Subject: A wheeled pet robot of our own

Hello,

We mould and assemble housings and small drives for other makers on our own lines. We now want our own product: a remotely driven wheeled pet robot with an egg-shaped camera head and a food tray in front, for owners who are out all day. Plan on 10,000 a year, at no more than 160 euros each, complete. Our service desk repairs with ordinary screwdrivers.

It should fit 570 x 350 x 420 mm (length, width, height) and weigh under 6.5 kg empty. It drives at 0.25 m/s or more on hard floors and mats up to 3 mm thick. The camera sits at least 280 mm up and looks 80 degrees to each side while the robot stands still.

It stores 1.2 litres of dry food, in pieces of up to 12 mm and about 0.43 kg per litre. Reckon with 1 kg of food aboard in all. It sets out at least four meals of 50 g, in steps of 10 g or finer. Each stays covered until its time, and the pet must not get at it earlier, even with the power off. A cat eats from it, so the tray's edge may be 55 mm high at most. All that holds food comes out for washing without tools and meets EU food-contact rules.

The supply is our 11.1 V system. Count on 12 W on average and four hours between charges, from the 19 V adapter with a 5.5 x 2.1 mm plug that we already ship. Whatever encloses the battery must meet UL 94 V-0. Water spilt on the head must not reach the electrics.

Pets are rough. It must survive a 50 N paw in the tray or on its cover, 25 N upward under the tray's front when it runs against a sill, and a 20 N push on the head.

Please send us a design that we can tool up for.

Regards

## Design

**What the brief asks in numbers**

The robot is specified at 5 kg, so 6 kg with food, or 59 N. Three cases size the drive and the stance:
- Mat edge: a wheel of 65 mm radius meets a 3 mm step 19.5 mm ahead of its axle. 59 N x 19.5 mm / 2 = 0.58 N m per wheel.
- Paw: 59 + 50 N on two wheels is about 55 N each.
- Push: 20 N on the head, 286 mm up, is 5.7 N m.

**Getting food from the egg to the cat**

1. **The store runs up through the head.** Below the deck there are 90 mm of height, so a hopper there must be 135 mm across to hold 1.3 litres. It would not pass the neck, 116 mm wide inside, so washing it would mean taking the head off. Carried up to the lid, the tube holds 21.6 cm x 65 cm², less 0.09 under its baffle: about 1.3 litres.

2. **A covered bowl with five pockets carries the food forward.** A chute straight into an open dish saves a motor. But even with no nose on the body its middle must come some 50 mm further forward to reach the front, which at 46 degrees costs as much height and 0.3 litres of store. Worse, its mouth of 36 x 42 mm would be open to a paw at any time. So a short chute fills the pocket under the body, and the bowl turns it to a 72 degree opening. A pocket holds about 145 ml, or 62 g.

3. **A six-paddle rotor meters.** Each space holds about 14 ml, or 6 g. The room is 18 mm high for 12 mm kibble, and the silicone paddles fold over a jammed piece. The worm gearmotor gives 1 N m, or 23 N at the 43.8 mm paddle tip. The food column weighs about 6 N, so dragging it takes roughly 0.1 N m.

4. **The bowl is locked and has a slip clutch.** A sprung 6 mm bolt stands between two lugs 12 mm apart. It shuts without power and leaves the bowl 1.5 degrees of play either way. With lugs at the five pockets only, a bowl that loses power on its way would be held by clutch and gearbox alone, and give way to 5 N. So fifty lugs stand all round its rim, 7.2 degrees apart, and the bolt catches it within one step. The coil holds the bolt back for the whole turn, about 20 s with the filling: 4.2 W x 20 s = 84 J, which warms the lock's 34 g by some 5 degrees. The gearmotor's 0.4 N m becomes 0.7 at the bowl through 28:16 teeth. Five spring arms in the gear slip at 0.35 to 0.5 N m, depending on the direction, an estimate to be tested. That is at most 5 N at a radius of 100 mm, which spares a paw and the gearbox.

**Standing on three wheels with a tray in front**

5. **Two driven wheels and a rear castor.** A castor under the tray is steadier. But a 36 mm castor, which rolls over mat edges, needs 50 mm, and the tray is 41 mm deep, so the edge would stand at 91 mm instead of 46.

6. **A steel weight lies in the tail.** It is 40 x 70 x 35 mm, or 0.77 kg, and puts the centre of mass 40 mm behind the axle. Without it that would be 13 mm, and a full bowl would bring it almost over the axle. The battery lies behind the axle for the same reason.

7. **A bearing in each wheel.** On the bare gearmotor shaft, 55 N would act 28 mm beyond the gearbox's bush and bend the shaft with 1.5 N m. A turned axle therefore runs in a 608 bearing within 1.5 mm of the wheel's middle. The bearing carrier's holes have play, so the bearing centres itself before its screws are tightened. The motors give 0.5 N m rated and 1.2 peak, against 0.58 at the mat's edge.

**A head that turns round a fixed tube**

8. **The head rolls on eight 5 mm balls.** Sliding on plastic, a head of about 0.45 kg would take 4.4 N x 0.2 x 66.5 mm = 0.06 N m of the drive's 0.08. A stock geared stepper turns it through 26:100 teeth. There is no tilt axis: a 130 degree lens covers that, and it saves a motor.

9. **Pushes go into the deck.** The neck has 0.35 mm of play in the deck's upstand, and the teeth have 0.75 mm from tip to root. The neck bears first.

10. **Water and crumbs have their own ways.** The upstand is a dam. A gutter outside the balls drains through two downpipes to the floor. A fixed guide tube shuts the food's way off from boards and cables.

**Power and leads**

11. **Nine cells.** 11.1 V x 6.6 Ah = 73 Wh, or 6.1 hours at 12 W. Six cells give 4.07 hours and nothing for ageing. The body's leads plug into one board above the battery, those of camera, microphone and speaker into a lamp board in the head. One four-core cable climbs the neck outside the guide tube, with a slack loop for the head's turn.

**Making it at 10,000 a year**

- Body and head: ABS halves that open fore and aft, because nose, tail and egg bulge both ways. Walls are 3 mm. Deck and lid are ABS too; the windows are PC, neck and ball cage acetal, all moulded.
- Chassis and battery door: PC-ABS V0, moulded. The chassis needs slides for the motor pads, and two slanting sensor holes are drilled.
- Food parts: PP hopper, guide tube and bowl; copolyester cup, seat and chute; acetal hub and stirrer; silicone paddles. All are moulded, mostly with 0.5 to 1 degree of draft.
- Tray base and cover: ABS. A soft TPU wiper is moulded onto the cover and keyed by ten studs.
- Gears: acetal against PA6, moulded, so clutch, magnet seat and cable eye cost no extra pieces.
- Bearing carrier: PA6-GF30, moulded, with its seat bored afterwards.
- Motor plates: stamped DC01. Axles: turned 303. Rotor pin: sawn hexagon bar. Tail weight: sawn flat bar.
- Tyres: pressed rubber, stretched on moulded ABS rims. Lid gasket: pressed silicone.
- Control and lamp boards: FR4, etched and fitted with parts.
- Bought: gearmotors, stepper, solenoid lock, castor, bearings, balls, battery pack, camera, sensors, switch, sockets and screws.

**Assembly and service**

1. Fit castor, weight, sensors, bowl lock and bowl motor to the chassis.
2. Fit each wheel drive from outside. With the wheel off, four screws release it again.
3. Set in the chute, the hopper's seat with its motor, the guide tube and the board.
4. Screw on the front shell. Build head and deck together and lower them over the guide tube.
5. Plug the body's leads into the board through the open back, then close it with the rear shell.
6. Fit battery, door and wheels.
7. Slide in the tray. Lower hopper, cup and rotor together until they click, then set in the lid and turn it 20 degrees to lock.

For washing, the tray pulls out forward and the hopper lifts out by its lid. Neither needs a tool.

**Check against the brief**

- Size: met, 515 x 315 x 380 mm.
- Mass: met at the specified 5.0 kg, and at the 6.4 that the push below asks for; with food aboard, the mat's edge then takes 0.71 N m per wheel, still under the motors' peak, and a paw puts 61 N on each wheel. The first robot must be weighed, since its pieces may add up to nearer 5.5, and its ballast cut to suit.
- Speed: met, 280 deg/s x 65 mm = 0.32 m/s.
- 3 mm mats: to be tested. With the castor on the mat in reverse, the tray's front dips 262/176 x 3 = 4.5 mm of its 5, which leaves little for the give of tyres and tray. If it drags, chassis and tray must be raised; the tray's edge has 9 mm in hand. Thicker mats and door sills are out, which is the price of the low tray.
- Camera: met, 323 mm up, 90 degrees each way.
- Store: met, 1.3 litres. Meals: met, eleven of 50 g from a full hopper, in steps of 6 g. Kibble flow: to be tested.
- Covered until its time: met by the locked bowl, with or without power, but not shown for tray and lid. The tray's latch gives way to a pull of 35 N, less than a 50 N paw, so it needs a catch that only a hand undoes; the lid opens at 0.7 N m, and a pull of 25 N on it unlatches the hopper, which has to be set against what a pet can turn and pull. If the power fails while the bowl turns, the sprung bolt catches it within 7.2 degrees, or 15 mm at its rim; clutch and gearbox alone would slip at 5 N or less. The bolt's catch, the meshing of the gears when the tray goes in with its bowl already bolted, and a pet's persistence at lid and tray latch, are to be tested.
- Tray edge: met, 46 mm.
- Washing without tools: met for hopper, cup, rotor and tray. The chute only passes food; it stays in and is brushed out. Food contact: to be tested.
- Repair with screwdrivers alone: met. The wheels' screws have cross recesses, and switch and charge socket have knurled nuts for bare fingers; socket heads and hexagon nuts would need a hex key and a spanner. Set screws, the rotor motor's screws and the bearings' circlips do need hex keys and pliers, so the service desk leaves them alone: as spares, the wheel motor comes with plate and axle fitted, the bearing in its carrier, and the rotor motor in the hopper's seat with its pin. The pinions of bowl and pan cover their motors' screws and are levered off with a screwdriver first, the pan's once the ring gear, whose flange lies under it, is unscrewed; whether they hold again afterwards is to be tested. Whether nuts and set screws stay tight is to be tested.
- Running time: met, 6.1 hours when new. Adapter: met, by a 5.5 x 2.1 mm socket and a charger for 19 V specified on the board.
- V-0 round the battery: met by chassis and door, and by the bought socket that closes a hole over the plug, which is ordered to V-0 too.
- Spilt water: not met yet. Loudspeaker and microphone lie open behind their sound holes, and the switch's pocket has no drain: the first two need membranes, the pocket a drain or a sealed switch. None of these is in the model yet; with them, it is to be tested.
- Paw, 50 N: to be tested. A paw in the bowl tips the robot until the drum rests on the floor, which then carries part of the load.
- 25 N under the tray: to be tested.
- Push, 20 N: missed. Straight back it stands at 286 mm, 5.7 N m against at least 6.2, but tips if pushed above about 310 mm. Toward a rear quarter it tips from about 13 N. It could fall on a pet or a child, so two fixed skids must widen its stance behind the wheels; their reach has to be worked out for 20 N at the top of the head, 7.6 N m, and may cost width or length. Sideways the wheels hold only 49 N x 128 mm = 6.3 N m, so low ballast must bring the robot to 6.4 kg, which holds 8.0. The skids have to clear a 3 mm mat, and the lean before they touch takes part of that margin: whether the robot then stands is to be tested. The ballast's place has to be worked out together with the skids, since it moves the centre of mass from which their reach counts. The model that follows has neither skids nor this ballast yet; both must be in it before tools are ordered. Pushed from behind, it dips from about 7 N, or 5 with a full bowl, until the tray's drum rests on the floor. Lid and hopper are latched for that; damage from the fall is to be tested.
- Braking: with a full bowl, rated motor torque nearly lifts the castor and peak torque does, so the controller must ramp starts and stops, which has yet to be programmed.
- 160 euros: not costed; bought parts, mouldings and assembly have to be priced before tools are ordered. Stock brushed motors, the stock stepper, moulded gears, no tilt axis and the same wheel parts on both sides serve it.

design.py (build123d, millimetres) builds the pieces and their assembly, and ends with product, the parts list, where each made piece names the folder of its shop programs. Its other words: bodies: what moves as one, the first standing still; joins: how the copies of a body hold; joints: a tree, each at 0 in the pose drawn; after: joints that move first; holds_by: the pair that keeps a setting, or hand, or load; flexible: thin and springy; couples: gears, screws, belts and cables; followers: pushed along until they touch; rolls: how it runs on the floor; cables: drawn only; order: each copy with the way it comes from, and how far; show: about six seconds of the product at work; comes_out: pulls right out; slack: loose by nature, but captive; along: threaded on before the wire is fixed; limbs: a latch, tab or flap that bends as part of its piece; carries: the load of its use; yearly: how many are made in a year; spec: the ratings, loads, sizes and flows of such a product; turn: leaves its place by turning; drives: what moves each axis; tools: tool points with their payload. Part 1 of 4:

FILE: design.py
import math
from functools import cache

from build123d import *


# Frame: x forward, y to the robot's left, z up, origin on the floor under the drive axle.
# Pieces of body and head are built about the body's axis, those of the tray about the tray's, both from the floor.

# ---- Mouldings and their screws
WALL, THIN_WALL, RIB = 3, 2.5, 1.8
DRAFT, FINE_DRAFT = 1, 0.6  # the fine one on ribs, bores and deep cores
GAP = 0.2  # between mouldings that meet
BOSS_R, PILOT_R, CLEAR_R = 3.2, 1.15, 1.7  # for 2.9 mm thread-forming screws
SMALL_BOSS_R, SMALL_PILOT_R, SMALL_CLEAR_R = 2.4, 0.85, 1.25  # for 2.2 mm screws
TOWER_R, TOWER_BORE = 5.2, 3.3  # hollow pillars that a driver reaches through
BOARD_T = 1.6

# ---- Body
BODY_X = -29  # the axis of body, head and hopper
SILL, FLOOR_Z, DECK_Z = 46, 53, 210  # lower edge behind, top of the chassis's floor, top of the deck
SILL_R, DECK_R = 138.5, 134
RIM_LOW, RIM_HIGH, RAMP_X, RAMP_BLEND = 168, 207, 28, 14  # the shells' rim climbs at 45 degrees from RAMP_X
NOSE_X, NOSE_BLEND = 122, 6
NOSE = [(44, 68, 43), (62, 67, 42), (80, 65.5, 40), (97, 63.5, 37), (112, 60.5, 33), (125, 55, 28), (135, 46, 22.5), (142, 34, 17), (146, 21, 11), (148, 8, 5)]  # z, reach, half width
TAIL = [(40, 84, 84), (56, 82.5, 84), (72, 80, 82), (88, 75.5, 77), (104, 68, 72), (120, 58, 65), (134, 45, 57), (146, 30, 48), (155, 15, 39), (163, 5.5, 30), (170, 0.5, 22)]  # z, height over the cone, half width
TAIL_FORM = [(0, 1), (0.24, 0.95), (0.46, 0.8), (0.61, 0.59), (0.71, 0.35), (0.8, 0.14), (0.9, 0.03), (1, 0)]  # share of the width, share of the height
WELL_Y, WELL_TOP, WELL_CORNER, WHEEL_ARCH_R = 94, 133, 12, 72
OVAL_Y, OVAL_Z, OVAL_W, OVAL_H = 44, 132, 17, 34
OVAL_SEAT, OVAL_PITCH = 120, 44  # where the oval windows are screwed on
BADGE_R = 38
LEDGE, LEDGE_Z, EAR_X, EAR_Y = 3, 47, 97.5, 103  # the chassis stands proud under the body's front
SIDE_SCREW_Y, SIDE_SCREW_Z, SIDE_RECESS_R = 121, 150, 4.7
SIDE_SCREW_X = 34  # where the rear shell's tubes meet the front shell's bosses
SCOOP_Y, SCOOP_R = 85, 10
SCOOP_END, SCOOP_SCREW_Z = -83.5, 50
HUMP_Y, HUMP_EDGE, HUMP_CORNER, APRON_T = 99.5, 34, 4, 3
SWITCH_AT, GUARD_R, GUARD_H = (95.5, -45), 13, 1.5  # the low collar round the main switch
SWITCH_Z, SWITCH_HOLE, SWITCH_POCKET_R = 200, 19.2, 11.2  # the button lies 9 under the collar, where a finger reaches it and a paw does not
SOCKET_AT, SOCKET_RECESS_R = (-93, 88, 110), 8  # the charge socket, in the left flank
NOSE_SCREW = (168, 19)  # the front shell's nose carries the chassis's, and so the tray

# ---- Chassis
UNDER_Z = FLOOR_Z - WALL
WELL_BACK, WELL_FILLET = -47, 6
LUG_X, LUG_Y, LUG_Z = 91, 67, 99  # the front shell's lower screws
DECK_SCREWS = [(-31, 105, 158), (58, 108, 186)]  # x, y, top of the pillar
PACK_X, PACK = -107, (56, 68, 56)  # nine 18650 cells
BAY_TOP, DOOR_SCREW_YS, DOOR_T, PAD_T = 109, (62, -44), 3, 4.5  # the foam pad is squeezed by a third
NICHE_L, NICHE_Y, NICHE_TOP, PLUG_AT, PLUG = 48, 56, 80, (PACK_X, 45.5), (7, 14)  # beside the pack, for its plug with a finger on each side, and its leads' slack
BOARD_X, BOARD_Z, BOARD_SIZE = -86, 118, (64, 124)
BOARD_REAR_SCREW, BOARD_FRONT_SCREW = (BOARD_X - 27, 28), (BOARD_X + 27, 57)
WEIGHT_X, WEIGHT_Z, WEIGHT, WEIGHT_SCREW_Y, WEIGHT_TAP = -161, 60, (40, 70, 35), 28, 13  # balances the overhanging tray
TAIL_SENSOR_X, CLIFF_PITCH, CLIFF_POST = -203, 20, 4.5
HEEL_R, HEEL_ANGLE = 124, 123  # the cliff sensors behind the wheels
TOE_AT, TOE_TILT, TOE_TURN, TOE_PILOT = (76, 97, 144), 29, 42, 5.6  # those that look down and out, at the floor ahead of each wheel
HALL_REACH, HALL_W = 10.5, 8  # a Hall module's chip from its screw, and its width
LONG_RIBS = [(-72, 48, 20), (-60, 90, 72.5)]  # under the floor: from x, to x, y
CROSS_RIBS = [(-32, 0, 92), (-4, 0, 92), (29, 20, 92), (119.6, 0, 66)]  # x, from y, to y

# ---- Head
EGG = [(190, 74.5), (210, 82), (232, 86.7), (256, 88), (280, 86.5), (300, 82.5), (320, 76), (340, 66), (358, 53), (372, 33), (380, 0)]  # z, radius
SEAM_Z, LID_Z = 358, 359.5
LENS_Z, LENS_R, BEZEL_W, BEZEL_STEP = 323, 14.5, 2, 0.5
MIC_Z, MIC_HOLE_R = 297, 0.8
ARCH_TOP, ARCH_FOOT, ARCH_HALF, ARCH_RISE = 277, 208, 38.5, 90  # the window is the top of an ellipse
HEAD_SCREWS, HEAD_RECESS_R = [(63.5, 324), (74.5, 218)], 3.6  # y, z
GRILLE_Z, GRILLE_X, GRILLE_W, GRILLE_H = 270, -84, 54, 29
THUMB_X, THUMB_L, THUMB_W, THUMB_DEEP = -32, 32, 42, 2
HEAD_FOOT, HEAD_SCREW_X, HEAD_BORE, LAP = 198.4, 7, 50, 2  # the bore overhangs the guide tube's mouth
LENS_SEAT, CAMERA_X, CAMERA_PITCH = 60, 55, 38
ARCH_SEAT, LAMP_X, LAMP_Z, LAMP_PITCH, LAMP_SIZE = 65.5, 56, 238, 77, (86, 50)
MIC_SEAT, SPEAKER_SEAT, SPEAKER_R = 81, -80, 14
PANE = 1.6  # wall of the windows

# ---- Neck and pan drive
NECK_Z, NECK_R, NECK_TUBE, NECK_KEY, GROOVE_R = 201, 75.4, 60.5, 4, 71.5
BALL_D, BALL_RING, BALLS, CAGE_R, CAGE_T = 5, 66.5, 8, 70.5, 3  # the head rolls on these
DECK_WELL_Z, DECK_WELL_R, GUTTER = NECK_Z - BALL_D, 83.5, 0.8
LIP_R, LIP_TOP = 62.4, NECK_Z - 0.5  # the upstand round the deck's bore: the neck's bearing, and a dam against spills
DRAIN_RING, DRAIN_ANGLE, DRAIN_R, DRAIN_WALL, SUMP_Z, SUMP_W = 86, 105, 4.8, 1.5, 190, 6.8  # a sump and a downpipe on each side of the well
DUCT_TOP, DUCT_LAP = 168, 5  # the downpipes end in ducts of the chassis, which are open to the floor
MODULE, RING_TEETH, PINION_TEETH, GEAR_Z, GEAR_W = 1.5, 100, 26, 177.5, 6
PINION_X = MODULE * (RING_TEETH + PINION_TEETH) / 2
GEAR_BORE, GEAR_SCREW_R, KEEPER_R, PAN, STOP_ANGLE = 53.5, 56.7, 66, 90, 84
STEPPER_Z, STEPPER_OFFSET, STEPPER_PITCH = 187.5, 8, 35  # 28BYJ-48
NECK_PLAY, BACKLASH, PAN_DEDENDUM = 0.35, 0.6, 1.5  # the pan's teeth are 0.75 from tip to root, so the neck bears first
HOME_ANGLE, HOME_MAGNET_R, HOME_MAGNET_TOP, HOME_HALL_R, HOME_HALL_Z = 40, 69.8, 186, 72.5, 190  # marks the head's look ahead
NECK_EYE_X, CLIP_X = -55.8, -92  # the head's cable

# ---- Hopper and metering, for kibble of up to 12 mm
HOPPER_TOP, HOPPER_R, HOPPER_WALL, HOPPER_KEY = LID_Z, 48.8, 1.8, 4
GUIDE_TOP, GUIDE_R, GUIDE_WALL, GUIDE_MOUTH, GUIDE_DRAFT = 354, 50.7, 1.5, 8, 0.5  # the fixed tube that the hopper slides in
SEAT_Z, SEAT_T, SEAT_RING, SEAT_KEY_ANGLE, SEAT_KEY_H = 96, 3, 28, 135, 7  # the ring centres the cup before it meets the latches
DAM_R, DAM_H = 55, 3  # round the guide tube's foot
LATCH_SPAN, LATCH_BARB, LATCH_FLANK = (4, 18), 1, 50  # two spring fingers hook over the cup's rim; a pull of 25 N undoes them
SEAT_SCREWS = [(62, 35), (-45, 40)]
CUP_Z, CUP_R, CUP_RING = SEAT_Z + SEAT_T, 48.3, 16  # the cup passes through neck and head
CUP_TOP = CUP_Z + THIN_WALL
CATCH_Z, CATCH_W, CATCH_BARB, CATCH_TAB, CATCH_SLIT = 117, 7, 0.8, 13, 2
BAFFLE_X, BAFFLE_Z, BAFFLE_NOTCH = -6, 119.5, 9
ROTOR_R, ROTOR_HUB, ROTOR_FOOT, ROTOR_TOP, PADDLES = 43.8, 9.5, 102, 118.5, 6  # 14 ml a portion
ROTOR_HEX, ROTOR_PIN_Z, ROTOR_PIN_L, ROTOR_PIN_BORE = 12, 102.5, 14, 7.5  # the pin meets the hub before the cup meets its key, so turning the hopper finds one and then the other
STEM_TOP, STIRRER_FOOT, STIRRER_KNEE, STIRRER_R, STIRRER_W, STIRRER_T = 140, 126, 153, 32, 10, 3
WORM_HOLES = [(8, 9), (-25, 9)]  # 33 x 18 pattern of the worm gearbox
CHUTE_X, CHUTE_L, CHUTE_W, CHUTE_SLOPE, CHUTE_WALL = 42, 50, 42, 46, 1.6  # 36 x 42 square to the flow
BEAM_Z, BEAM_RISE = 66, 2.5  # the light beam crosses this far over the chute's floor
LID_SKIRT, LID_FOOT, LID_STEP, LID_EDGE, LID_BARB_W, GASKET_GRIP = 43, 336, 345, 0.8, 40, 0.9
BAYONET_Z, BAYONET_W, BAYONET_H, BAYONET_R, BAYONET_TURN = 349.5, 12, 3.5, 49.2, 20  # the lugs pass right through the hopper's wall
DETENT, DETENT_FLANK, DETENT_ARM, DETENT_SLIT = 1.1, 50, 3, 1.5  # a sprung tooth behind each lug; the lid opens at 0.7 N m
GRIP_X, GRIP_L, GRIP_W, GRIP_FLOOR, GRIP_FIN = -27.3, 21, 37, 354, 3  # two finger wells in the thumb hollow

# ---- Wheels
AXLE_Z, WHEEL_Y, TYRE_W = 65, 128, 59
TYRE_R, SHOULDER_R, DISC_R, HUB_HOLE_R = 65, 61, 50.5, 6
GROOVES, GROOVE_W, GROOVE_DEEP, BAND_W, GROOVE_FROM = 48, 1.4, 1.2, 9, 7
BARREL_R, TYRE_LIP, SPOKES = 55, 3, 8
STRETCH = 0.975  # rubber rings are moulded this much under what they grip
MOTOR_OFFSET, MOTOR_RING, MOTOR_R = 7, 31, 18.5  # 37 mm gearmotor
PLATE_T, PLATE_W, PLATE_H, PLATE_UP = 2.5, 56, 46, 9
CARRIER_X, CARRIER_SCREW_YS, CARRIER_T, COLUMN_Y, SPINE_TOP = 23, (-7, 25), 3, 85, 69
BEARING_Y, BEARING_BORE, BEARING_R, BEARING_W, BEARING_PLAY, BEARING_FLOAT = 123, 4, 11, 7, 0.01, 0.4  # 608
CLIP_GROOVE_R, CLIP_GROOVE_W, CLIP_EDGE = 11.5, 1.1, 1.5  # DIN 472 22 x 1
AXLE_Y, AXLE_END, AXLE_COLLAR, AXLE_FLAT, AXLE_FLAT_L = 101, 144.5, 6, 3, 12.5
SOCKET_D, SOCKET_DEEP, GRUB_Y, GRUB_D = 6, 14, 110, 3  # the gearmotor's shaft bottoms in the socket
AXLE_THREAD, AXLE_TAP, AXLE_CORE, AXLE_DRILL = 4, 10, 3.3, 13  # M4
HUB_SEAT = 20  # the centre screw's seat, from the wheel's middle
CASTOR_X, CASTOR_TRAIL, CASTOR_R, CASTOR_W = -191, 15, 18, 15
CASTOR_HOLE = (11.5, 15)

# ---- Tray
TRAY_X = 139
DRUM_R, DRUM_FOOT, DRUM_TOP, DRUM_CHAMFER = 125, 5, 31.5, 2
COVER_R, COVER_FOOT, COVER_TOP = 128.2, 26, 46
POCKETS, NOTCH_R = 5, 39
BOWL_R, BOWL_RIM, BOWL_HUB, BOWL_TOP = 121.2, 30.5, 24.5, 39
RELIEF_X, RELIEF_CORNER = -75, 6  # the cover is cut back beside the tyres
HUB_TOP, HUB_GUTTER, SHROUD_R, SHROUD_T = 37, 1.2, 25.6, 1.4  # the top of the hub is a ring of the cover, which shuts the gears off from the food
BOWL_FOOT, BOWL_FLAT, PIVOT_R, PIVOT_FOOT, PIVOT_TOP = 8.5, 106, 8.5, 19, 43.8
HANGER_Z, HANGER_L, HANGER_W, HANGER_T, HANGER_WEB, HANGER_RAMP = 46.2, 7, 10, 3.5, 3, 4.5  # the T on the pivot, by which the tray hangs
FORK_L, FORK_T, FORK_THROAT, FORK_FLARE, FORK_DROP = 14, 2, 5, 6, 1.4  # its fork under the chassis's nose
PILLAR_X, PILLAR_Y, PILLAR_L, PILLAR_W = -115, 80, 8.5, 13  # the tray's two rear pillars
TONGUE_Z, TONGUE_L, TONGUE_POINT, TONGUE_BARB, STIRRUP = 43, 35, 7.5, 1.3, (-144, -135)  # they latch in stirrups of the chassis
RAIL_T, RAIL_MOUTH, RAIL_DROP, RAIL_THROAT, RAIL_END, RAIL_FLARE = 2.2, -121, 7, -113, -92, 4.5  # a ramp and a flared rail lead to each stirrup
BOWL_TEETH, BOWL_PINION_TEETH, BOWL_GEAR_W, BOWL_PINION_Z, INDEX_PITCH, BOWL_SHAFT_L = 28, 16, 4, 40, 17, 12
BOWL_MOTOR_X = -MODULE * (BOWL_TEETH + BOWL_PINION_TEETH) / 2
CLUTCH_R, CLUTCH_DEEP, CLUTCH_ARM, CLUTCH_SWEEP, CLUTCH_RIM = 12, 0.9, 1.35, 48, 16.5  # it slips at 0.5 N m, backward at 0.35
MAGNET_R, MAGNET_Z = 16.5, 34.8
LOCK_X, LOCK_Z, LOCK_CASE, LOCK_HOLES = -127, 16, (27, 17, 15), (-10, -20)  # the solenoid lock behind the drum: its front, its axis, its size and its screws
BOLT_D, BOLT_OUT, BOLT_STROKE, BOLT_LUGS = 6, 11, 7, 50  # its bolt stands between two of the lugs under the bowl's rim, 12 apart
COVER_RIBS, COVER_KEY = (45, 85, 120, 160), 2  # the last rib lies in a notch of the drum
WIPER_T, WIPER_FLANGE, WIPER_FLANGE_T = 2, 8, 1.5
STUD_R, STUD_HEAD_R, STUD_EDGE, STUD_ARC, STUD_ROW = 1.5, 2.3, 5, 24, (54, 75, 96, 117)  # the wiper is keyed through countersunk holes of the cover

AXLE_B, TRAY_B, CASTOR_B = -BODY_X, TRAY_X - BODY_X, CASTOR_X - BODY_X  # the same places from the body's axis

# ---- Sockets on the boards: x, y on the board, and the way the row of pins lies
SOCKETS = {"battery": (-26, 14, 90), "switch": (-22, 43.5, 0), "charge": (14, -57, 0), "left wheel": (3.5, 45, 0), "right wheel": (3.5, -45, 0), "rotor": (27.5, 10, 90),
           "bowl": (19.5, -45, 0), "stepper": (27, 30, 90), "head": (-27.5, -2, 90), "left eye": (-9.5, 45, 0), "right eye": (27.5, -5, 90), "tail": (-27.5, -15, 90),
           "left toe": (9, 56.5, 0), "right toe": (27.5, -17, 90), "left heel": (-9.5, 56.5, 0), "right heel": (-9.5, -45, 0), "bowl home": (27.5, -29, 90), "pan home": (27.5, 45, 90), "beam": (17, 45, 0),
           "lock": (27.5, -38, 90)}
LAMP_SOCKETS = {"body": (36, -14, 90), "camera": (26, 18, 180), "speaker": (-36, -14, 270), "microphone": (-26, 18, 180)}

FORE, AFT, ABOVE, BELOW = (1, 0, 0), (-1, 0, 0), (0, 0, 1), (0, 0, -1)


def tan(degrees):
    return math.tan(math.radians(degrees))


def polar(r, degrees):
    return r * math.cos(math.radians(degrees)), r * math.sin(math.radians(degrees))


def peg(r, start, end, draft=0.0):
    """A round bar from start to end, of radius r at the start, that narrows by the draft."""
    way = Vector(end) - Vector(start)
    plane = Plane(origin=start, z_dir=way)
    return Solid.make_cone(r, r - way.length * tan(draft), way.length, plane) if draft else Solid.make_cylinder(r, way.length, plane)


def post(r, x, y, z0, z1, draft=0.0):
    return peg(r, (x, y, z0), (x, y, z1), draft)


def brick(x0, x1, y0, y1, z0, z1):
    return Solid.make_box(abs(x1 - x0), abs(y1 - y0), abs(z1 - z0), Plane(origin=(min(x0, x1), min(y0, y1), min(z0, z1))))


def frustum(near, far):
    """The solid with flat faces between two polygons."""
    walls = [[near[k - 1], near[k], far[k], far[k - 1]] for k in range(len(near))]
    return Solid(Shell([Face(Wire.make_polygon(corners)) for corners in (near, far, *walls)])).fix()


def wedge(axis, u, v, start, end, draft=FINE_DRAFT):
    """A block over the spans u and v of the two other axes, from start to end along the axis, that narrows by the draft."""
    def outline(at, less):
        (a, b), (c, d) = sorted(u), sorted(v)
        corners = [(a + less, c + less), (b - less, c + less), (b - less, d - less), (a + less, d - less)]
        return [{"x": (at, p, q), "y": (p, at, q), "z": (p, q, at)}[axis] for p, q in corners]
    return frustum(outline(start, 0), outline(end, abs(end - start) * tan(draft)))


def turned(*outline):
    """The solid of revolution about z of an outline of (r, z)."""
    return Solid.revolve(Face(Wire.make_polygon([(r, 0, z) for r, z in outline])), 360, Axis.Z)


def slab(y0, y1, *outline):
    """The prism from y0 to y1 of an outline of (x, z)."""
    return frustum(*([(x, y, z) for x, z in outline] for y in (y0, y1)))


def drafted(z0, z1, draft, *outline):
    """The prism from z0 to z1 of an outline of (x, y), that narrows by the draft."""
    with BuildPart() as prism:
        with BuildSketch(Plane.XY.offset(z0)):
            Polygon(*outline, align=None)
        extrude(amount=abs(z1 - z0), dir=ABOVE if z1 > z0 else BELOW, taper=draft)
    return prism.part


def facing(point, way, x_dir=None):
    """The place at point whose z looks that way."""
    return Plane(origin=point, z_dir=way, x_dir=x_dir or ((0, 1, 0) if way[0] else (1, 0, 0))).location


def both(*shapes):
    """The shapes and their mirror images on the other side of the robot."""
    return [*shapes, *(s.mirror(Plane.XZ) for s in shapes)]


def around(shape, count, first=0):
    return [shape.rotate(Axis.Z, first + k * 360 / count) for k in range(count)]


def sides(*spots):
    return [(x, s * y) for x, y in spots for s in (1, -1)]


def rate(rows, k, column):
    a, b = rows[max(k - 1, 0)], rows[min(k + 1, len(rows) - 1)]
    return (b[column] - a[column]) / (b[0] - a[0])


def body_r(z):
    return SILL_R + (DECK_R - SILL_R) * (z - SILL) / (DECK_Z - SILL)


def body_cone(inset, z0, z1, seam=-1):
    return Solid.make_cone(body_r(z0) - inset, body_r(z1) - inset, z1 - z0, Plane(origin=(0, 0, z0), x_dir=(seam, 0, 0), z_dir=(0, 0, 1)))


@cache
def nose(inset):
    """The nose, lofted through level ellipses; inset gives the room inside it."""
    sections = []
    for k, (z, reach, half) in enumerate(NOSE):
        lean, flank = math.atan(-rate(NOSE, k, 1)), -rate(NOSE, k, 2)
        drop = inset * math.sin(lean)
        plane = Plane(origin=(NOSE_X, 0, z - drop), x_dir=(-1, 0, 0), z_dir=(0, 0, 1))
        sections.append(Wire([Edge.make_ellipse(reach - inset * math.cos(lean), half - inset * math.hypot(1, flank) + drop * flank, plane)]))
    return Solid.make_loft(sections)


@cache
def front_skin(inset):
    """The body's cone with the nose blended into it."""
    with BuildPart() as skin:
        add(body_cone(inset, SILL - 6, DECK_Z + 2))
        add(nose(inset))
        fillet([e for e in skin.edges().filter_by(GeomType.BSPLINE) if e.bounding_box().size.Z > 50], NOSE_BLEND + inset)
    return skin.part


@cache
def rear_skin(inset):
    """The body's cone with the tail flowing out of it, lofted through level sections."""
    def spot(row, share, rise):
        z, height, half = row
        return Vector(-math.sqrt(body_r(z) ** 2 - (share * half) ** 2) - rise * height, share * half, z)
    form = [(-u, h) for u, h in TAIL_FORM[:0:-1]] + TAIL_FORM
    grid = [[spot(row, u, h) for u, h in form] for row in TAIL]
    sections = []
    for k, row in enumerate(grid):
        z, r = row[0].Z, body_r(row[0].Z) - inset
        points = [Vector(p.X, p.Y, 0) * (r / (r + inset)) + Vector(0, 0, z) for p in row]
        for i in range(1, len(row) - 1):
            along = (row[i + 1] - row[i - 1]).normalized()
            normal = along.cross(grid[min(k + 1, len(grid) - 1)][i] - grid[max(k - 1, 0)][i]).normalized()
            points[i] = row[i] + Vector(along.Y, -along.X, 0) * (inset / math.hypot(normal.X, normal.Y))
        ends = [Vector(p.Y, -p.X, 0).normalized() for p in (points[0], points[-1])]
        steps = [(b - a).length for a, b in zip(grid[4], grid[4][1:])]
        run = [sum(steps[:i]) for i in range(len(row))]
        speed = (points[1] - points[0]).length / steps[0]
        tail = Edge.make_spline(points, [e * speed for e in ends], parameters=run, scale=False)
        sections.append(Wire([tail, Edge.make_three_point_arc(points[-1], (r, 0, z), points[0])]))
    return Solid.make_loft(sections)


@cache
def below_rim(rise=0.0):
    """All that lies under the line where shells and deck meet, moved out by rise."""
    shift = rise * tan(22.5)
    with BuildPart() as under:
        with BuildSketch(Plane.XZ) as side:
            Polygon((-300, 0), (300, 0), (300, RIM_HIGH + rise), (RAMP_X + RIM_HIGH - RIM_LOW - shift, RIM_HIGH + rise), (RAMP_X - shift, RIM_LOW + rise), (-300, RIM_LOW + rise), align=None)
            fillet(side.vertices().sort_by_distance((RAMP_X, RIM_LOW, 0))[0], RAMP_BLEND - rise)
            fillet(side.vertices().sort_by_distance((RAMP_X + RIM_HIGH - RIM_LOW, RIM_HIGH, 0))[0], RAMP_BLEND + rise)
        extrude(amount=200, both=True)
    return under.part


@cache
def hump(inset):
    """The raised middle of the deck: flat sides, and a round edge behind."""
    top, foot, flank = DECK_Z - inset, RIM_LOW - 8, HUMP_Y - inset
    with BuildPart() as raised:
        for half in (Plane.YZ, Plane.YZ.rotated((0, 0, 180))):
            with BuildSketch(half) as section:
                Polygon((0, foot), (body_r(foot) - inset, foot), (body_r(top) - inset, top), (0, top), align=None)
                if half.x_dir.Y > 0:
                    fillet(section.vertices().group_by(Axis.Y)[-1].sort_by(Axis.X)[-1], HUMP_EDGE - inset)
            revolve(axis=Axis.Z, revolution_arc=180)
        add(wedge("z", (-200, 200), (-flank, flank), foot, top + 1, DRAFT), mode=Mode.INTERSECT)
        if not inset:
            flanks = raised.faces().filter_by(GeomType.PLANE).filter_by(lambda f: abs(f.normal_at().Y) > 0.9)
            fillet([e for e in flanks.edges() if e.center().Z > foot + 1 and e.center().X < HUMP_Y / 2], HUMP_CORNER)
    return raised.part


@cache
def egg_line(inset):
    line = Edge.make_spline([(r, 0, z) for z, r in EGG], [(0.42, 0, 0.91), (-1, 0, 0)], scale=False)
    if not inset:
        return line
    steps = [k / 16 for k in range(17)]
    return Edge.make_spline([line @ t + (line % t).cross(Vector(0, 1, 0)) * inset for t in steps], [line % 0, line % 1], scale=False)


@cache
def egg(inset=0.0, seam=180):
    """The head's egg; inset gives a smaller one inside it."""
    line = egg_line(inset)
    foot, top = line @ 0, line @ 1
    outline = Wire([line, Edge.make_line(top, (0, 0, foot.Z)), Edge.make_line((0, 0, foot.Z), foot)])
    return Solid.revolve(Face(outline), 360, Axis.Z).rotate(Axis.Z, seam)


def egg_r(z, inset=0.0):
    low, high = 0.0, 1.0
    for _ in range(30):
        middle = (low + high) / 2
        low, high = (middle, high) if (egg_line(inset) @ middle).Z < z else (low, middle)
    return (egg_line(inset) @ low).X


def boss(r, tip, root):
    """A boss of radius r at its tip that widens toward its root."""
    return peg(r, tip, root, -FINE_DRAFT)


def pilot(r, mouth, bottom):
    """A cored hole for a thread-forming screw, with its lead-in and draft."""
    way = Vector(bottom) - Vector(mouth)
    return turned((0, -0.1), (r + 0.5, -0.1), (r, 0.4), (r - way.length * tan(FINE_DRAFT), way.length), (0, way.length)).moved(Plane(origin=mouth, z_dir=way).location)


def chute_x(z):
    return CHUTE_X + (SEAT_Z - z) / tan(CHUTE_SLOPE)


CHUTE_FLARE, CHUTE_LIP = 0.016, 4
CHUTE_COLLAR = CHUTE_L / 2 + (CHUTE_WALL + CHUTE_LIP + (SEAT_Z - FLOOR_Z) * CHUTE_FLARE) / math.sin(math.radians(CHUTE_SLOPE))


def well_opening(side):
    """The front shell's cut-out round a wheel; it widens forward."""
    with BuildPart() as opening:
        with BuildSketch(Plane.YZ.offset(-1)):
            with Locations((side * (WELL_Y + 1 + 50), WELL_TOP - 0.5 - 60)):
                RectangleRounded(100, 120, WELL_CORNER)
        extrude(amount=150, taper=-FINE_DRAFT)
    return opening.part


def wheel_arch():
    return both(peg(WHEEL_ARCH_R, (AXLE_B, WELL_Y + 10, AXLE_Z), (AXLE_B, 250, AXLE_Z)))


def nose_pilots():
    return both(pilot(PILOT_R, (*NOSE_SCREW, FLOOR_Z), (*NOSE_SCREW, FLOOR_Z + 9)))


def make_body_front():
    # The front half of the body
    side_seat, lug_seat = (SIDE_SCREW_X, SIDE_SCREW_Y, SIDE_SCREW_Z), (LUG_X + WALL, LUG_Y, LUG_Z)
    oval_seats = [(OVAL_SEAT, OVAL_Y, OVAL_Z + s * OVAL_PITCH / 2) for s in (1, -1)]
    ahead = lambda seat, far: Vector(seat) + Vector(far, 0, 0)
    bosses = both(*(boss(BOSS_R, p, ahead(p, 40)) for p in (side_seat, lug_seat)), *(boss(SMALL_BOSS_R, p, ahead(p, 15)) for p in oval_seats))
    blocks = both(wedge("x", (NOSE_SCREW[1] - 2.8, NOSE_SCREW[1] + 2.8), (FLOOR_Z - 1, FLOOR_Z + 8), NOSE_SCREW[0] - BOSS_R, NOSE_SCREW[0] + 20, -FINE_DRAFT))
    with BuildPart() as shell:
        add(front_skin(0))
        add(front_skin(WALL).cut(*bosses, *blocks), mode=Mode.SUBTRACT)
        add(below_rim() & brick(0, 250, -200, 200, FLOOR_Z, DECK_Z), mode=Mode.INTERSECT)
        add([well_opening(1), well_opening(-1)], mode=Mode.SUBTRACT)
        with BuildSketch(Plane.YZ.offset(OVAL_SEAT)):
            with Locations((OVAL_Y, OVAL_Z), (-OVAL_Y, OVAL_Z)):
                SlotOverall(OVAL_H, OVAL_W, rotation=90)
            with Locations((0, DECK_Z)):
                Circle(BADGE_R + GAP)  # the deck's tab lies here
        extrude(amount=30, mode=Mode.SUBTRACT)
        add(both(*(pilot(PILOT_R, p, ahead(p, 18)) for p in (side_seat, lug_seat)), *(pilot(SMALL_PILOT_R, p, ahead(p, 5.6)) for p in oval_seats)) + nose_pilots(), mode=Mode.SUBTRACT)
    return shell.part


def rear_recesses(grow=0.0):
    """The screw recesses, the scoops and the charge socket's recess of the rear shell; grow gives their outsides."""
    seat, (x, y, z) = SIDE_SCREW_X - WALL + grow, SOCKET_AT
    return [*both(boss(SIDE_RECESS_R - 0.9 + 0.8 * grow, (seat, SIDE_SCREW_Y, SIDE_SCREW_Z), (-100, SIDE_SCREW_Y, SIDE_SCREW_Z)),
                  boss(SCOOP_R - 0.2 + 0.8 * grow, (SCOOP_END - WALL + grow, SCOOP_Y, SILL), (-140, SCOOP_Y, SILL))),
            boss(SOCKET_RECESS_R + 0.8 * grow, (x + grow, y, z), (-140, y, z))]


def make_body_rear():
    # The rear half of the body, with the tail; four screws from behind hold it.
    with BuildPart() as shell:
        add(rear_skin(0))
        add(rear_skin(WALL) + body_cone(20, 0, DECK_Z), mode=Mode.SUBTRACT)
        add(brick(-250, 0, -200, 200, SILL, RIM_LOW), mode=Mode.INTERSECT)
        add(wheel_arch(), mode=Mode.SUBTRACT)
        within = body_cone(WALL / 2, SILL, RIM_LOW, 1)
        add([tube & within for tube in rear_recesses(WALL)])
        add(rear_recesses(), mode=Mode.SUBTRACT)
        add(both(peg(CLEAR_R, (SIDE_SCREW_X - 5, SIDE_SCREW_Y, SIDE_SCREW_Z), (SIDE_SCREW_X + 1, SIDE_SCREW_Y, SIDE_SCREW_Z)),
                 peg(CLEAR_R, (SCOOP_END - 5, SCOOP_Y, SCOOP_SCREW_Z), (SCOOP_END + 1, SCOOP_Y, SCOOP_SCREW_Z))), mode=Mode.SUBTRACT)
        add(peg(4.1, SOCKET_AT, Vector(SOCKET_AT) + Vector(WALL, 0, 0)), mode=Mode.SUBTRACT)  # M8 thread of the charge socket
    return shell.part


@cache
def well(grow):
    """The left wheel well of the chassis, open below; grow gives its outside."""
    foot, top = LEDGE_Z - 1, WELL_TOP + 1 + grow
    with BuildPart() as room:
        add(wedge("z", (WELL_BACK - 0.9 - grow, 250), (WELL_Y - 0.6 - grow, 250), foot, top))
        fillet(room.edges().group_by(Axis.Z)[-1].sort_by(Axis.Y)[0], WELL_FILLET + grow)
    return room.part


def bay(grow):
    """The battery's room and the niche for its plug, open below; grow gives their outside."""
    long, wide, foot = PACK[0] / 2 + 1.2 + grow, PACK[1] / 2 + 1.2 + grow, UNDER_Z - 0.5 + grow / 2
    niche = wedge("z", (PACK_X - NICHE_L / 2 - grow, PACK_X + NICHE_L / 2 + grow), (0, NICHE_Y + grow), foot, NICHE_TOP + grow)
    return wedge("z", (PACK_X - long, PACK_X + long), (-wide, wide), foot, BAY_TOP + grow) + niche


def floor_plan(inset, top):
    """The chassis's outline from its lower edge up to top: inside the rear shell, and proud of the front one."""
    rear = rear_skin(WALL + 0.4 + inset) & brick(-250, 0, -200, 200, LEDGE_Z - bool(inset), top)
    front = front_skin(inset - LEDGE) & brick(0, 250, inset - EAR_Y, EAR_Y - inset, LEDGE_Z - bool(inset), top)
    notches = both(wedge("z", (WELL_BACK - 1.5 - inset, EAR_X + inset), (WELL_Y - 1 - inset, 200), FLOOR_Z + 1, LEDGE_Z - 2),
                   wedge("z", (-200, SCOOP_END + inset + 0.04), (SCOOP_Y - SCOOP_R - WALL - 0.3 - inset, SCOOP_Y + SCOOP_R + WALL + 0.3 + inset), FLOOR_Z + 1, LEDGE_Z - 2))
    return (rear + front).cut(*notches)


TOWERS = [(x, y, SEAT_Z) for x, y in sides(*SEAT_SCREWS)] + [(x, y, BOARD_Z) for x, y in sides(BOARD_FRONT_SCREW)]
DECK_TOWERS = [(x, s * y, z) for x, y, z in DECK_SCREWS for s in (1, -1)]
CASTOR_SCREWS = sides(*((CASTOR_B + s * CASTOR_HOLE[0], CASTOR_HOLE[1]) for s in (1, -1)))
WEIGHT_SCREWS = sides((WEIGHT_X, WEIGHT_SCREW_Y))
DOOR_SCREWS = [(PACK_X, y) for y in DOOR_SCREW_YS]
CLIFF_PLACES = [Pos(TAIL_SENSOR_X, 0, 0), *(Rot(0, 0, s * HEEL_ANGLE) * Pos(HEEL_R, 0, 0) for s in (1, -1))]
CLIFF_SCREWS = [tuple((place * Pos(0, s * CLIFF_PITCH / 2, 0)).position)[:2] for place in CLIFF_PLACES for s in (1, -1)]
TOE_RAY = Vector(*polar(tan(TOE_TILT), TOE_TURN), -1).normalized()
TOE_PLACES = [facing((TOE_AT[0], s * TOE_AT[1], TOE_AT[2]), (-TOE_RAY.X, -s * TOE_RAY.Y, -TOE_RAY.Z), (-TOE_RAY.Z, 0, TOE_RAY.X)) for s in (1, -1)]
HALL_AT = (TRAY_B - MAGNET_R, HALL_REACH)
PAD_TOP = AXLE_Z + PLATE_UP + PLATE_H / 2 + 3
PLATE_SCREWS = [(s * CARRIER_X, y) for y in CARRIER_SCREW_YS for s in (1, -1)]
MOUNT_HOLES = [(AXLE_B + x, AXLE_Z + y) for x, y in PLATE_SCREWS]


def tower_bores(grow=0.0):
    """The hollows of the chassis's pillars, all open below."""
    return [*(post(PILOT_R + 0.9 + grow, x, y, z - 9 + grow, LEDGE_Z - 1, -DRAFT) for x, y, z in TOWERS),
            *(post(TOWER_BORE + grow, x, y, z - WALL + grow, WELL_TOP - 1, -FINE_DRAFT) for x, y, z in DECK_TOWERS)]


def mount_holes():
    """What is cored into the left well's wall: the gearmotor's hole, the holes of the carrier's screws, and the pockets in the columns between them."""
    low, high = (AXLE_Z + y for y in CARRIER_SCREW_YS)
    return [peg(MOTOR_R + 0.2, (AXLE_B, WELL_Y - 4, AXLE_Z + MOTOR_OFFSET), (AXLE_B, WELL_Y + 1, AXLE_Z + MOTOR_OFFSET)),
            *(pilot(PILOT_R, (x, WELL_Y, z), (x, COLUMN_Y + 0.6, z)) for x, z in MOUNT_HOLES),
            *(wedge("y", (AXLE_B + s * CARRIER_X - 2, AXLE_B + s * CARRIER_X + 2), span, WELL_Y + 1, COLUMN_Y + 1.6) for s in (1, -1) for span in ((UNDER_Z + 1.8, low - 3), (low + 3, high - 3)))]


def scoop_pilots():
    return both(pilot(PILOT_R, (SCOOP_END, SCOOP_Y, SCOOP_SCREW_Z), (SCOOP_END + 9, SCOOP_Y, SCOOP_SCREW_Z)))


def toe_pilots():
    """The slanting holes for the front cliff sensors' screws; they are drilled."""
    return [post(SMALL_PILOT_R, -CLIFF_PITCH / 2, 0, 0, -TOE_PILOT).moved(place) for place in TOE_PLACES]


def toe_seat():
    """The sloping seat of the left front cliff sensor, on the well's ceiling; a lip behind the board keeps it from turning."""
    x, y, z = (TOE_PLACES[0] * Pos(-CLIFF_PITCH / 2, 0, 0)).position
    end = [(TOE_PLACES[0] * Pos(-CLIFF_PITCH / 2 - 3.6, side, 0)).position for side in (-12, 12)]
    plane = [*end, *(p + TOE_PLACES[0].x_axis.direction * 20 for p in end[::-1])]
    return wedge("z", (x - 6.5, x + 4), (y - 3, y + 4), WELL_TOP - 2, z + 1.5).cut(well(0), frustum(plane, [p + Vector(-0.5, 0, 15) for p in plane]))


def toe_windows():
    """The notches in the wells' ceilings that the front cliff sensors look through."""
    return both(wedge("z", (TOE_AT[0] - 3, TOE_AT[0] + 20), (WELL_Y + 2, TOE_AT[1] + 20), WELL_TOP - 6, WELL_TOP + 6, -FINE_DRAFT))


def fork_outline(half, behind, ahead):
    """The plan of the hanger's fork, of that half width at its throat; it flares forward."""
    side = [(TRAY_B - HANGER_L / 2 - behind, half), (TRAY_B + FORK_THROAT, half), (TRAY_B + FORK_L + ahead, half + FORK_FLARE)]
    return [*((x, -y) for x, y in side), *side[::-1]]


def under_ramp(z, crest, mouth, drop):
    """All under a ledge at z that falls by drop from its crest to its mouth, both from the tray's axis."""
    end, low = TRAY_B + 2 * mouth - crest, z - 2 * drop
    return slab(-WELL_Y, WELL_Y, (0, z), (TRAY_B + crest, z), (end, low), (end, 0), (0, 0))


def tray_rail():
    """The left stirrup with its ramp, and the flared rail ahead of it."""
    inner, outer, top = PILLAR_Y - PILLAR_W / 2, PILLAR_Y + PILLAR_W / 2, UNDER_Z + 1
    foot = TONGUE_Z - RAIL_DROP - RAIL_T
    stirrup = wedge("z", (TRAY_B + STIRRUP[0], TRAY_B + RAIL_MOUTH), (inner - RAIL_T, outer + RAIL_T), top, foot) - under_ramp(TONGUE_Z - RAIL_T, STIRRUP[1], RAIL_MOUTH, RAIL_DROP)
    face = [(TRAY_B + RAIL_MOUTH - 1, outer), (TRAY_B + RAIL_THROAT, outer), (TRAY_B + RAIL_END, outer + RAIL_FLARE)]
    return stirrup + drafted(top, foot + 1, FINE_DRAFT, *face, *((x, y + RAIL_T) for x, y in face[::-1]))


def tray_windows():
    """The ways of the tray's hanger and tongues; they are open above, so that the mould forms their ledges and ramps."""
    hanger = drafted(HANGER_Z - FORK_T, FLOOR_Z + 1, -FINE_DRAFT, *fork_outline(HANGER_W / 2 + 0.4, GAP, 0.5))
    tongue = wedge("z", (TRAY_B + STIRRUP[0] - 0.5, TRAY_B + RAIL_MOUTH + 0.5), (PILLAR_Y - PILLAR_W / 2 - GAP, PILLAR_Y + PILLAR_W / 2 + GAP), TONGUE_Z - RAIL_DROP - 1, FLOOR_Z + 1, -FINE_DRAFT)
    return [hanger - under_ramp(HANGER_Z, FORK_THROAT, FORK_L, FORK_DROP), *both(tongue - under_ramp(TONGUE_Z, STIRRUP[1], RAIL_MOUTH, RAIL_DROP))]


def ducts(grow, foot):
    """The two shafts beside the wheel wells that lead the deck's downpipes to the floor; grow gives their outsides."""
    half = DRAIN_R + DRAIN_WALL + 0.6 + grow
    return both(wedge("z", *((v - half, v + half) for v in polar(DRAIN_RING, DRAIN_ANGLE)), DUCT_TOP, foot, -FINE_DRAFT))


LOCK_B, LOCK_TOP = TRAY_B + LOCK_X, LOCK_Z + LOCK_CASE[2] / 2
LOCK_LEAD_X = LOCK_B - LOCK_CASE[0] + 2


def lock_pedestal(inset, top):
    """The hollow foot under the floor that the bowl's lock is screwed to; inset gives its room."""
    half = LOCK_CASE[1] / 2 + 1 - inset
    return wedge("z", (LOCK_B - LOCK_CASE[0] - 4 + inset, LOCK_B - 3 - inset), (-half, half), LOCK_TOP + inset, top, -DRAFT)


def lock_holes():
    """For the lock's screws and its plug."""
    top = LOCK_TOP + THIN_WALL
    return [*(post(CLEAR_R, LOCK_B + x, 0, LOCK_TOP, top) for x in LOCK_HOLES), brick(LOCK_LEAD_X - 3, LOCK_LEAD_X + 1.7, -3.2, 3.2, LOCK_TOP, top)]


def pinion_screen():
    """The wall behind the bowl's pinion: it shuts the cover's trough toward the chute."""
    x = CROSS_RIBS[-1][0]
    return wedge("z", (x - RIB / 2, x + RIB / 2), (-CHUTE_W / 2, CHUTE_W / 2), UNDER_Z + 1, SHROUD_Z) & trough(-COVER_R, -0.7, UNDER_Z + 1).moved(Location((TRAY_B, 0, 0)))

def make_chassis():
    # The ribbed floor with the wheel wells, the battery's bay and the pillars for all that stands on it.
    inside, rise = UNDER_Z + 1, lambda x, y, top, r=BOSS_R: boss(r, (x, y, top), (x, y, UNDER_Z + 1))
    with BuildPart() as chassis:
        add(floor_plan(0, FLOOR_Z))
        add(floor_plan(THIN_WALL, UNDER_Z), mode=Mode.SUBTRACT)  # a floor with a skirt
        add(both(*(wedge("z", (x0, x1), (y - RIB / 2, y + RIB / 2), inside, LEDGE_Z + 0.5) for x0, x1, y in LONG_RIBS)))
        add([wedge("z", (x - RIB / 2, x + RIB / 2), span, inside, LEDGE_Z + 0.5) for x, y0, y1 in CROSS_RIBS for span in ([(y0, y1), (-y1, -y0)] if y0 else [(-y1, y1)])])
        # wheel wells, each with a flat pad for its motor plate
        walls = (well(WALL) - well(0)) & body_cone(WALL + 0.4, LEDGE_Z, RIM_LOW)
        add(both(walls, brick(AXLE_B - PLATE_W / 2, AXLE_B + PLATE_W / 2, WELL_Y - 1.5, WELL_Y, LEDGE_Z, PAD_TOP)))
        add(both(*(wedge("z", (AXLE_B + s * CARRIER_X - 3.9, AXLE_B + s * CARRIER_X + 3.9), (COLUMN_Y - 0.9, WELL_Y - 1.5), inside, AXLE_Z + CARRIER_SCREW_YS[1] + BOSS_R) for s in (1, -1))))  # columns for its screws
        add(wedge("z", (AXLE_B - CARRIER_X - 1.2, AXLE_B - CARRIER_X + 1.2), (-COLUMN_Y, COLUMN_Y), inside, SPINE_TOP))  # takes the wheels' bending from well to well
        add(both(wedge("z", (LUG_X - 0.5, LUG_X + WALL + 0.48), (LUG_Y - 7, WELL_Y - 1.3), inside, LUG_Z + 6)))
        add(both(wedge("z", (LUG_X - 2, LUG_X + 5), (LUG_Y - CLEAR_R, LUG_Y + CLEAR_R), LUG_Z + 7, LUG_Z - CLEAR_R)), mode=Mode.SUBTRACT)
        # battery bay
        add(bay(THIN_WALL))
        add([boss(BOSS_R, (x, y, BOARD_Z), (x, y, BAY_TOP + 1)) for x, y in sides(BOARD_REAR_SCREW)])
        add(bay(0), mode=Mode.SUBTRACT)
        # pillars and bosses
        add([post(BOSS_R + 0.6, x, y, z, inside, -DRAFT) for x, y, z in TOWERS])
        add([boss(TOWER_R, (x, y, z), (x, y, WELL_TOP + 2)) for x, y, z in DECK_TOWERS])
        add([rise(x, y, WEIGHT_Z) for x, y in CASTOR_SCREWS + DOOR_SCREWS] + [rise(x, y, WEIGHT_Z, BOSS_R + 1) for x, y in WEIGHT_SCREWS])
        add([rise(*HALL_AT, FLOOR_Z + 4, SMALL_BOSS_R), *(rise(x, y, FLOOR_Z + CLIFF_POST, SMALL_BOSS_R) for x, y in CLIFF_SCREWS), *both(toe_seat())])
        add([wedge("z", (x - 0.6, x + 0.6), (0, HALL_REACH), inside, UNDER_Z - 1.2) for x in (HALL_AT[0] + s * (HALL_W / 2 + 0.75) for s in (1, -1))])  # keep the Hall module from turning
        add(both(wedge("z", (SCOOP_END + 1, SCOOP_END + 11), (SCOOP_Y - BOSS_R, SCOOP_Y + BOSS_R), inside, LEDGE_Z)))
        add([duct.cut(*both(well(0))) for duct in ducts(THIN_WALL - GAP, inside)])
        add([lock_pedestal(0, inside), pinion_screen()])
        add([*ducts(0, LEDGE_Z - 1), lock_pedestal(THIN_WALL, FLOOR_Z + 1), *lock_holes()], mode=Mode.SUBTRACT)
        # the tray is pushed in along the floor: rails centre its tongues, ramps lift them into their stirrups, and the fork then lifts its hanger
        add(drafted(inside, HANGER_Z - FORK_T, FINE_DRAFT, *fork_outline(HANGER_W / 2 + 0.4 + RAIL_T, THIN_WALL, 0)))
        add(both(tray_rail(), wedge("z", (TRAY_B + PILLAR_X + 5 - RIB / 2, TRAY_B + PILLAR_X + 5 + RIB / 2), (LONG_RIBS[1][2], WELL_Y - 2), inside, LEDGE_Z)))
        add(tray_windows(), mode=Mode.SUBTRACT)
        with BuildSketch(Plane.XY.offset(HANGER_Z)):
            Polygon(*fork_outline(HANGER_WEB / 2 + 0.25, GAP, 0), align=None)
        extrude(amount=-FORK_T, mode=Mode.SUBTRACT)
        add(brick(TRAY_B + FORK_L + 5, TRAY_B + 40, -HANGER_W / 2 - 1, HANGER_W / 2 + 1, LEDGE_Z, UNDER_Z), mode=Mode.SUBTRACT)  # the hanger passes under the ledge
        # cored holes
        add(tower_bores(), mode=Mode.SUBTRACT)
        add([pilot(PILOT_R, (x, y, z), (x, y, z - 10)) for x, y, z in TOWERS + [(x, y, BOARD_Z) for x, y in sides(BOARD_REAR_SCREW)]], mode=Mode.SUBTRACT)
        add([post(CLEAR_R, x, y, z + 1, z - 4) for x, y, z in DECK_TOWERS], mode=Mode.SUBTRACT)
        add([pilot(PILOT_R, (x, y, UNDER_Z), (x, y, WEIGHT_Z + 1)) for x, y in CASTOR_SCREWS + DOOR_SCREWS] + [post(2.35, x, y, UNDER_Z, WEIGHT_Z, FINE_DRAFT) for x, y in WEIGHT_SCREWS], mode=Mode.SUBTRACT)
        add([pilot(SMALL_PILOT_R, (*HALL_AT, UNDER_Z), (*HALL_AT, FLOOR_Z + 5))] + [pilot(SMALL_PILOT_R, (x, y, FLOOR_Z + CLIFF_POST), (x, y, UNDER_Z + 0.9)) for x, y in CLIFF_SCREWS], mode=Mode.SUBTRACT)
        add(both(*mount_holes()) + scoop_pilots() + toe_pilots(), mode=Mode.SUBTRACT)
        # openings in the floor
        with BuildSketch(Plane.XY.offset(UNDER_Z)):
            with Locations(*CLIFF_PLACES):
                RectangleRounded(7, 11, 1.5)
            with Locations((HALL_AT[0], HALL_AT[1] + 10)):
                RectangleRounded(10, 6, 1)  # the Hall module's plug passes
            with Locations(*sides(NOSE_SCREW)):
                Circle(CLEAR_R)
            with Locations((TRAY_B + BOWL_MOTOR_X, 0)):
                Circle(3.6)  # pilot of the bowl's gearmotor
                with Locations((0, INDEX_PITCH / 2), (0, -INDEX_PITCH / 2)):
                    Circle(CLEAR_R)
            with Locations(((chute_x(FLOOR_Z) + chute_x(LEDGE_Z)) / 2, 0)):
                Rectangle(chute_x(LEDGE_Z) - chute_x(FLOOR_Z) + CHUTE_L + 6.8, CHUTE_W + 5)
        extrude(amount=WALL, mode=Mode.SUBTRACT)
        add([wedge("z", (x - RIB / 2, x + RIB / 2), (-12, 12), inside, FLOOR_Z + 2.4) for x in (chute_x(FLOOR_Z) + s * (CHUTE_COLLAR + RIB / 2 + 0.1) + (s > 0) * 0.1 - (s < 0) * 2.3 for s in (1, -1))])  # stops for the chute's collar
        with BuildSketch(Plane.XY.offset(NICHE_TOP)):  # the battery's socket snaps in
            with Locations(PLUG_AT):
                Rectangle(PLUG[0] + GAP, PLUG[1] + GAP)
        extrude(amount=THIN_WALL, mode=Mode.SUBTRACT)
        add(toe_windows(), mode=Mode.SUBTRACT)
    return chassis.part


def make_tail_weight():
    with BuildPart() as weight:
        Box(*WEIGHT, align=(Align.CENTER, Align.CENTER, Align.MIN))
        with Locations(*(facing((0, y, 0), BELOW) for _, y in WEIGHT_SCREWS)):
            Hole(2, WEIGHT_TAP)  # M4
            Hole(1.65, WEIGHT_TAP + 3)
    return weight.part


def make_battery_door():
    # Closes the bay and the plug's niche from below
    with BuildPart() as door:
        with BuildSketch(Plane.XY.offset(-DOOR_T)):
            RectangleRounded(PACK[0] + 7, PACK[1] + 7, 3)
            RectangleRounded(NICHE_L + 5, NICHE_Y + 2.5, 3, align=(Align.CENTER, Align.MIN))
            with Locations((0, sum(DOOR_SCREW_YS) / 2)):
                RectangleRounded(16, DOOR_SCREW_YS[0] - DOOR_SCREW_YS[1] + 11, 5)
            with Locations(*((0, y) for y in DOOR_SCREW_YS)):
                Circle(CLEAR_R, mode=Mode.SUBTRACT)
        extrude(amount=DOOR_T)
        with BuildSketch():  # two lips find the bay's mouth
            with GridLocations(PACK[0] + 0.3, 0, 2, 1):
                Rectangle(1.5, PACK[1] + 1.8)
        extrude(amount=1.5)
    return door.part


def deck_well(grow):
    """The hollow that the head stands in, with a gutter outside the balls' race; grow gives its outside."""
    floor, edge = DECK_WELL_Z - grow, DECK_WELL_R - 2 + grow
    gutter = [(edge, floor)] if grow else [(CAGE_R + 0.5, floor), (CAGE_R + 2, floor - GUTTER), (edge, floor - GUTTER)]
    return turned((0, floor), *gutter, (DECK_WELL_R + grow, DECK_Z), (DECK_WELL_R + grow, DECK_Z + 1), (0, DECK_Z + 1))


def sumps(grow):
    """The two pits in the well's gutter, each open to its downpipe; grow gives their outsides."""
    half, outer = SUMP_W / 2 + grow, DECK_WELL_R - GAP + grow
    return both(wedge("z", (outer - 2 * half, outer), (-half, half), DECK_Z - grow, SUMP_Z - grow).rotate(Axis.Z, DRAIN_ANGLE))


def downpipes(wall):
    """The bores of the two downpipes; wall gives their outsides, with a lead-in."""
    r, foot, top = DRAIN_R + wall, DUCT_TOP - DUCT_LAP, DECK_Z - WALL + wall
    lean = (top - foot) * tan(FINE_DRAFT)
    side = [(r - 0.8, foot), (r, foot + 1.5), (r + lean, top)] if wall else [(r, foot), (r - lean, top)]
    return both(turned((0, foot), *side, (0, top)).moved(Rot(0, 0, DRAIN_ANGLE) * Pos(DRAIN_RING, 0, 0)))


def switch_pocket(grow):
    """The pocket that the main switch is sunk in; grow gives its outside."""
    return post(SWITCH_POCKET_R + 0.7 * grow, *SWITCH_AT, SWITCH_Z - grow, DECK_Z + GUARD_H - grow, -DRAFT)


def badge(r=BADGE_R):
    return peg(r, (DECK_R - 20, 0, DECK_Z), (DECK_R + 40, 0, DECK_Z))


STEPPER_SCREWS = sides((PINION_X + STEPPER_OFFSET, STEPPER_PITCH / 2))
EAR_Z = STEPPER_Z + 0.8
HOME_PLACE = Rot(0, 0, HOME_ANGLE) * facing((HOME_HALL_R, HALL_REACH, HOME_HALL_Z), BELOW, (0, -1, 0))


def make_deck():
    # The grey top of the body: it carries the head and the pan drive. What runs into the head's well leaves by the downpipes.
    ceiling, underside, hanging, bore = DECK_Z - 1, DECK_WELL_Z - WALL, [*STEPPER_SCREWS, (CLIP_X, 0)], NECK_TUBE + NECK_PLAY
    with BuildPart() as deck:
        add(hump(0))
        add(body_cone(0, RIM_LOW - 8, DECK_Z) & below_rim(APRON_T))  # the apron that lies on the shells' rim
        add((below_rim(GAP) + hump(WALL)) - deck_well(WALL), mode=Mode.SUBTRACT)
        add((body_cone(0, RIM_LOW, DECK_Z - 1) - body_cone(WALL, RIM_LOW, DECK_Z - 1)) & badge())
        add([*sumps(2), *downpipes(DRAIN_WALL), switch_pocket(WALL), post(GUARD_R, *SWITCH_AT, DECK_Z, DECK_Z + GUARD_H, 15)])
        add([deck_well(0), *sumps(0), *downpipes(0), switch_pocket(0)], mode=Mode.SUBTRACT)
        add(post(LIP_R, 0, 0, DECK_WELL_Z, LIP_TOP, DRAFT))
        add(turned((0, underside), (bore - 0.1, underside), (bore, LIP_TOP - 0.5), (bore + 0.5, LIP_TOP), (0, LIP_TOP)), mode=Mode.SUBTRACT)  # the neck runs here
        # lips inside the shells' rim
        for z, span_x, span_y in ((RIM_LOW, (-100, RAMP_X - 10), (HUMP_Y + 14, 150)), (RIM_HIGH, (RAMP_X + 50, 150), (BADGE_R + 6, HUMP_Y - 6))):
            r = body_r(z) - WALL - 0.3
            add(both(turned((r - 1.7, z + 1), (r, z + 1), (r - 0.2, z - 5), (r - 1.5, z - 5)) & wedge("z", span_x, span_y, z + 2, z - 6)))
        add([boss(BOSS_R, (x, y, z), (x, y, DECK_Z)) & below_rim(APRON_T / 2) for x, y, z in DECK_TOWERS])
        add([boss(BOSS_R + 0.5, (x, y, EAR_Z), (x, y, ceiling)) for x, y in hanging])
        add(post(14.4, PINION_X + STEPPER_OFFSET, 0, STEPPER_Z, DECK_Z - WALL, FINE_DRAFT), mode=Mode.SUBTRACT)  # room for the stepper's can
        stop = wedge("z", (KEEPER_R + 2, KEEPER_R + 9), (-1, 1), underside + 1, underside - 6) + wedge("z", (KEEPER_R + 3, KEEPER_R + 5), (-9, 0), underside + 1, underside - 6)
        add(both(stop.rotate(Axis.Z, STOP_ANGLE)))  # the pan's stops, each with a buttress
        home_x, home_y, _ = HOME_PLACE.position
        lip = wedge("z", (-6, HALL_REACH), (-HALL_W / 2 - 1.7, -HALL_W / 2 - 0.1), HOME_HALL_Z - underside - 1, 1)  # keeps the Hall module from turning
        cap = post(SMALL_BOSS_R - GAP, home_x, home_y, DECK_WELL_Z - GUTTER, DECK_WELL_Z + 1.4, 10)  # keeps its screw's hole blind
        add([boss(SMALL_BOSS_R, (home_x, home_y, HOME_HALL_Z), (home_x, home_y, underside + 1)), cap, lip.moved(HOME_PLACE)])
        add([pilot(SMALL_PILOT_R, (home_x, home_y, HOME_HALL_Z), (home_x, home_y, DECK_WELL_Z + GAP)), post(SWITCH_HOLE / 2, *SWITCH_AT, SWITCH_Z - WALL, SWITCH_Z)], mode=Mode.SUBTRACT)
        add([pilot(PILOT_R, (x, y, z), (x, y, z + 10)) for x, y, z in DECK_TOWERS] + [pilot(1.4, (x, y, EAR_Z), (x, y, DECK_Z - WALL)) for x, y in hanging], mode=Mode.SUBTRACT)
    return deck.part


def oval_cup(inset, start):
    """The oval window's cup from start to its face, which is the body's; inset gives its room."""
    with BuildPart() as cup:
        with BuildSketch(Plane.YZ.offset(start)):
            SlotOverall(OVAL_H - 2 * inset, OVAL_W - 2 * inset, rotation=90)
        extrude(amount=20, taper=DRAFT)
        add(post(body_r(OVAL_Z) - inset, 0, 0, -OVAL_H, OVAL_H).rotate(Axis.Z, 180).moved(Location((-OVAL_SEAT, -OVAL_Y, 0))), mode=Mode.INTERSECT)
    return cup.part


def make_oval_window():
    """Built from its seat, looking along +x; turned over, it fits the other side."""
    with BuildPart() as window:
        add(oval_cup(0, 0))
        with BuildSketch(Plane.YZ):
            SlotOverall(OVAL_H + 2, OVAL_W + 2, rotation=90)
            SlotCenterToCenter(OVAL_PITCH, 7, rotation=90)
            with Locations((0, OVAL_PITCH / 2), (0, -OVAL_PITCH / 2)):
                Circle(SMALL_CLEAR_R, mode=Mode.SUBTRACT)
        extrude(amount=-PANE)
        add(oval_cup(PANE, -PANE), mode=Mode.SUBTRACT)
    return window.part


def lens_outline(less=0.0):
    return Face(Wire.make_circle(LENS_R - less, Plane(origin=(0, 0, LENS_Z), z_dir=(1, 0, 0))))


def arch_outline(less=0.0):
    with BuildSketch() as arch:
        with Locations((0, ARCH_TOP - ARCH_RISE)):
            Ellipse(ARCH_HALF - less, ARCH_RISE - less)
        split(bisect_by=Plane.XZ.offset(-ARCH_FOOT - less), keep=Keep.BOTTOM)
    return Plane.YZ * arch.face()


def plug(outline, start, less=0.0):
    """A window's plug: its outline drawn forward from start, with draft."""
    ends = [outline(less + far * tan(DRAFT)).moved(Location((start + far, 0, 0))).outer_wire() for far in (0, 36)]
    return Solid.make_loft(ends, True)


def head_holes():
    return [plug(lens_outline, LENS_SEAT, -0.15), plug(arch_outline, ARCH_SEAT, -0.15)]


def grille_recess(grow):
    with BuildPart() as recess:
        with BuildSketch(Plane.YZ.offset(GRILLE_X + grow)):
            with Locations((0, GRILLE_Z)):
                RectangleRounded(GRILLE_W + 2 * grow, GRILLE_H + 2 * grow, 6 + grow)
        extrude(amount=-12, taper=-3 * DRAFT)
    return recess.part


def head_recesses(grow=0.0):
    """The four screw recesses of the head's rear; grow gives their tubes."""
    return both(*(boss(HEAD_RECESS_R - 0.45 + 0.55 * grow, (HEAD_SCREW_X - WALL + grow, y, z), (-60, y, z)) for y, z in HEAD_SCREWS))
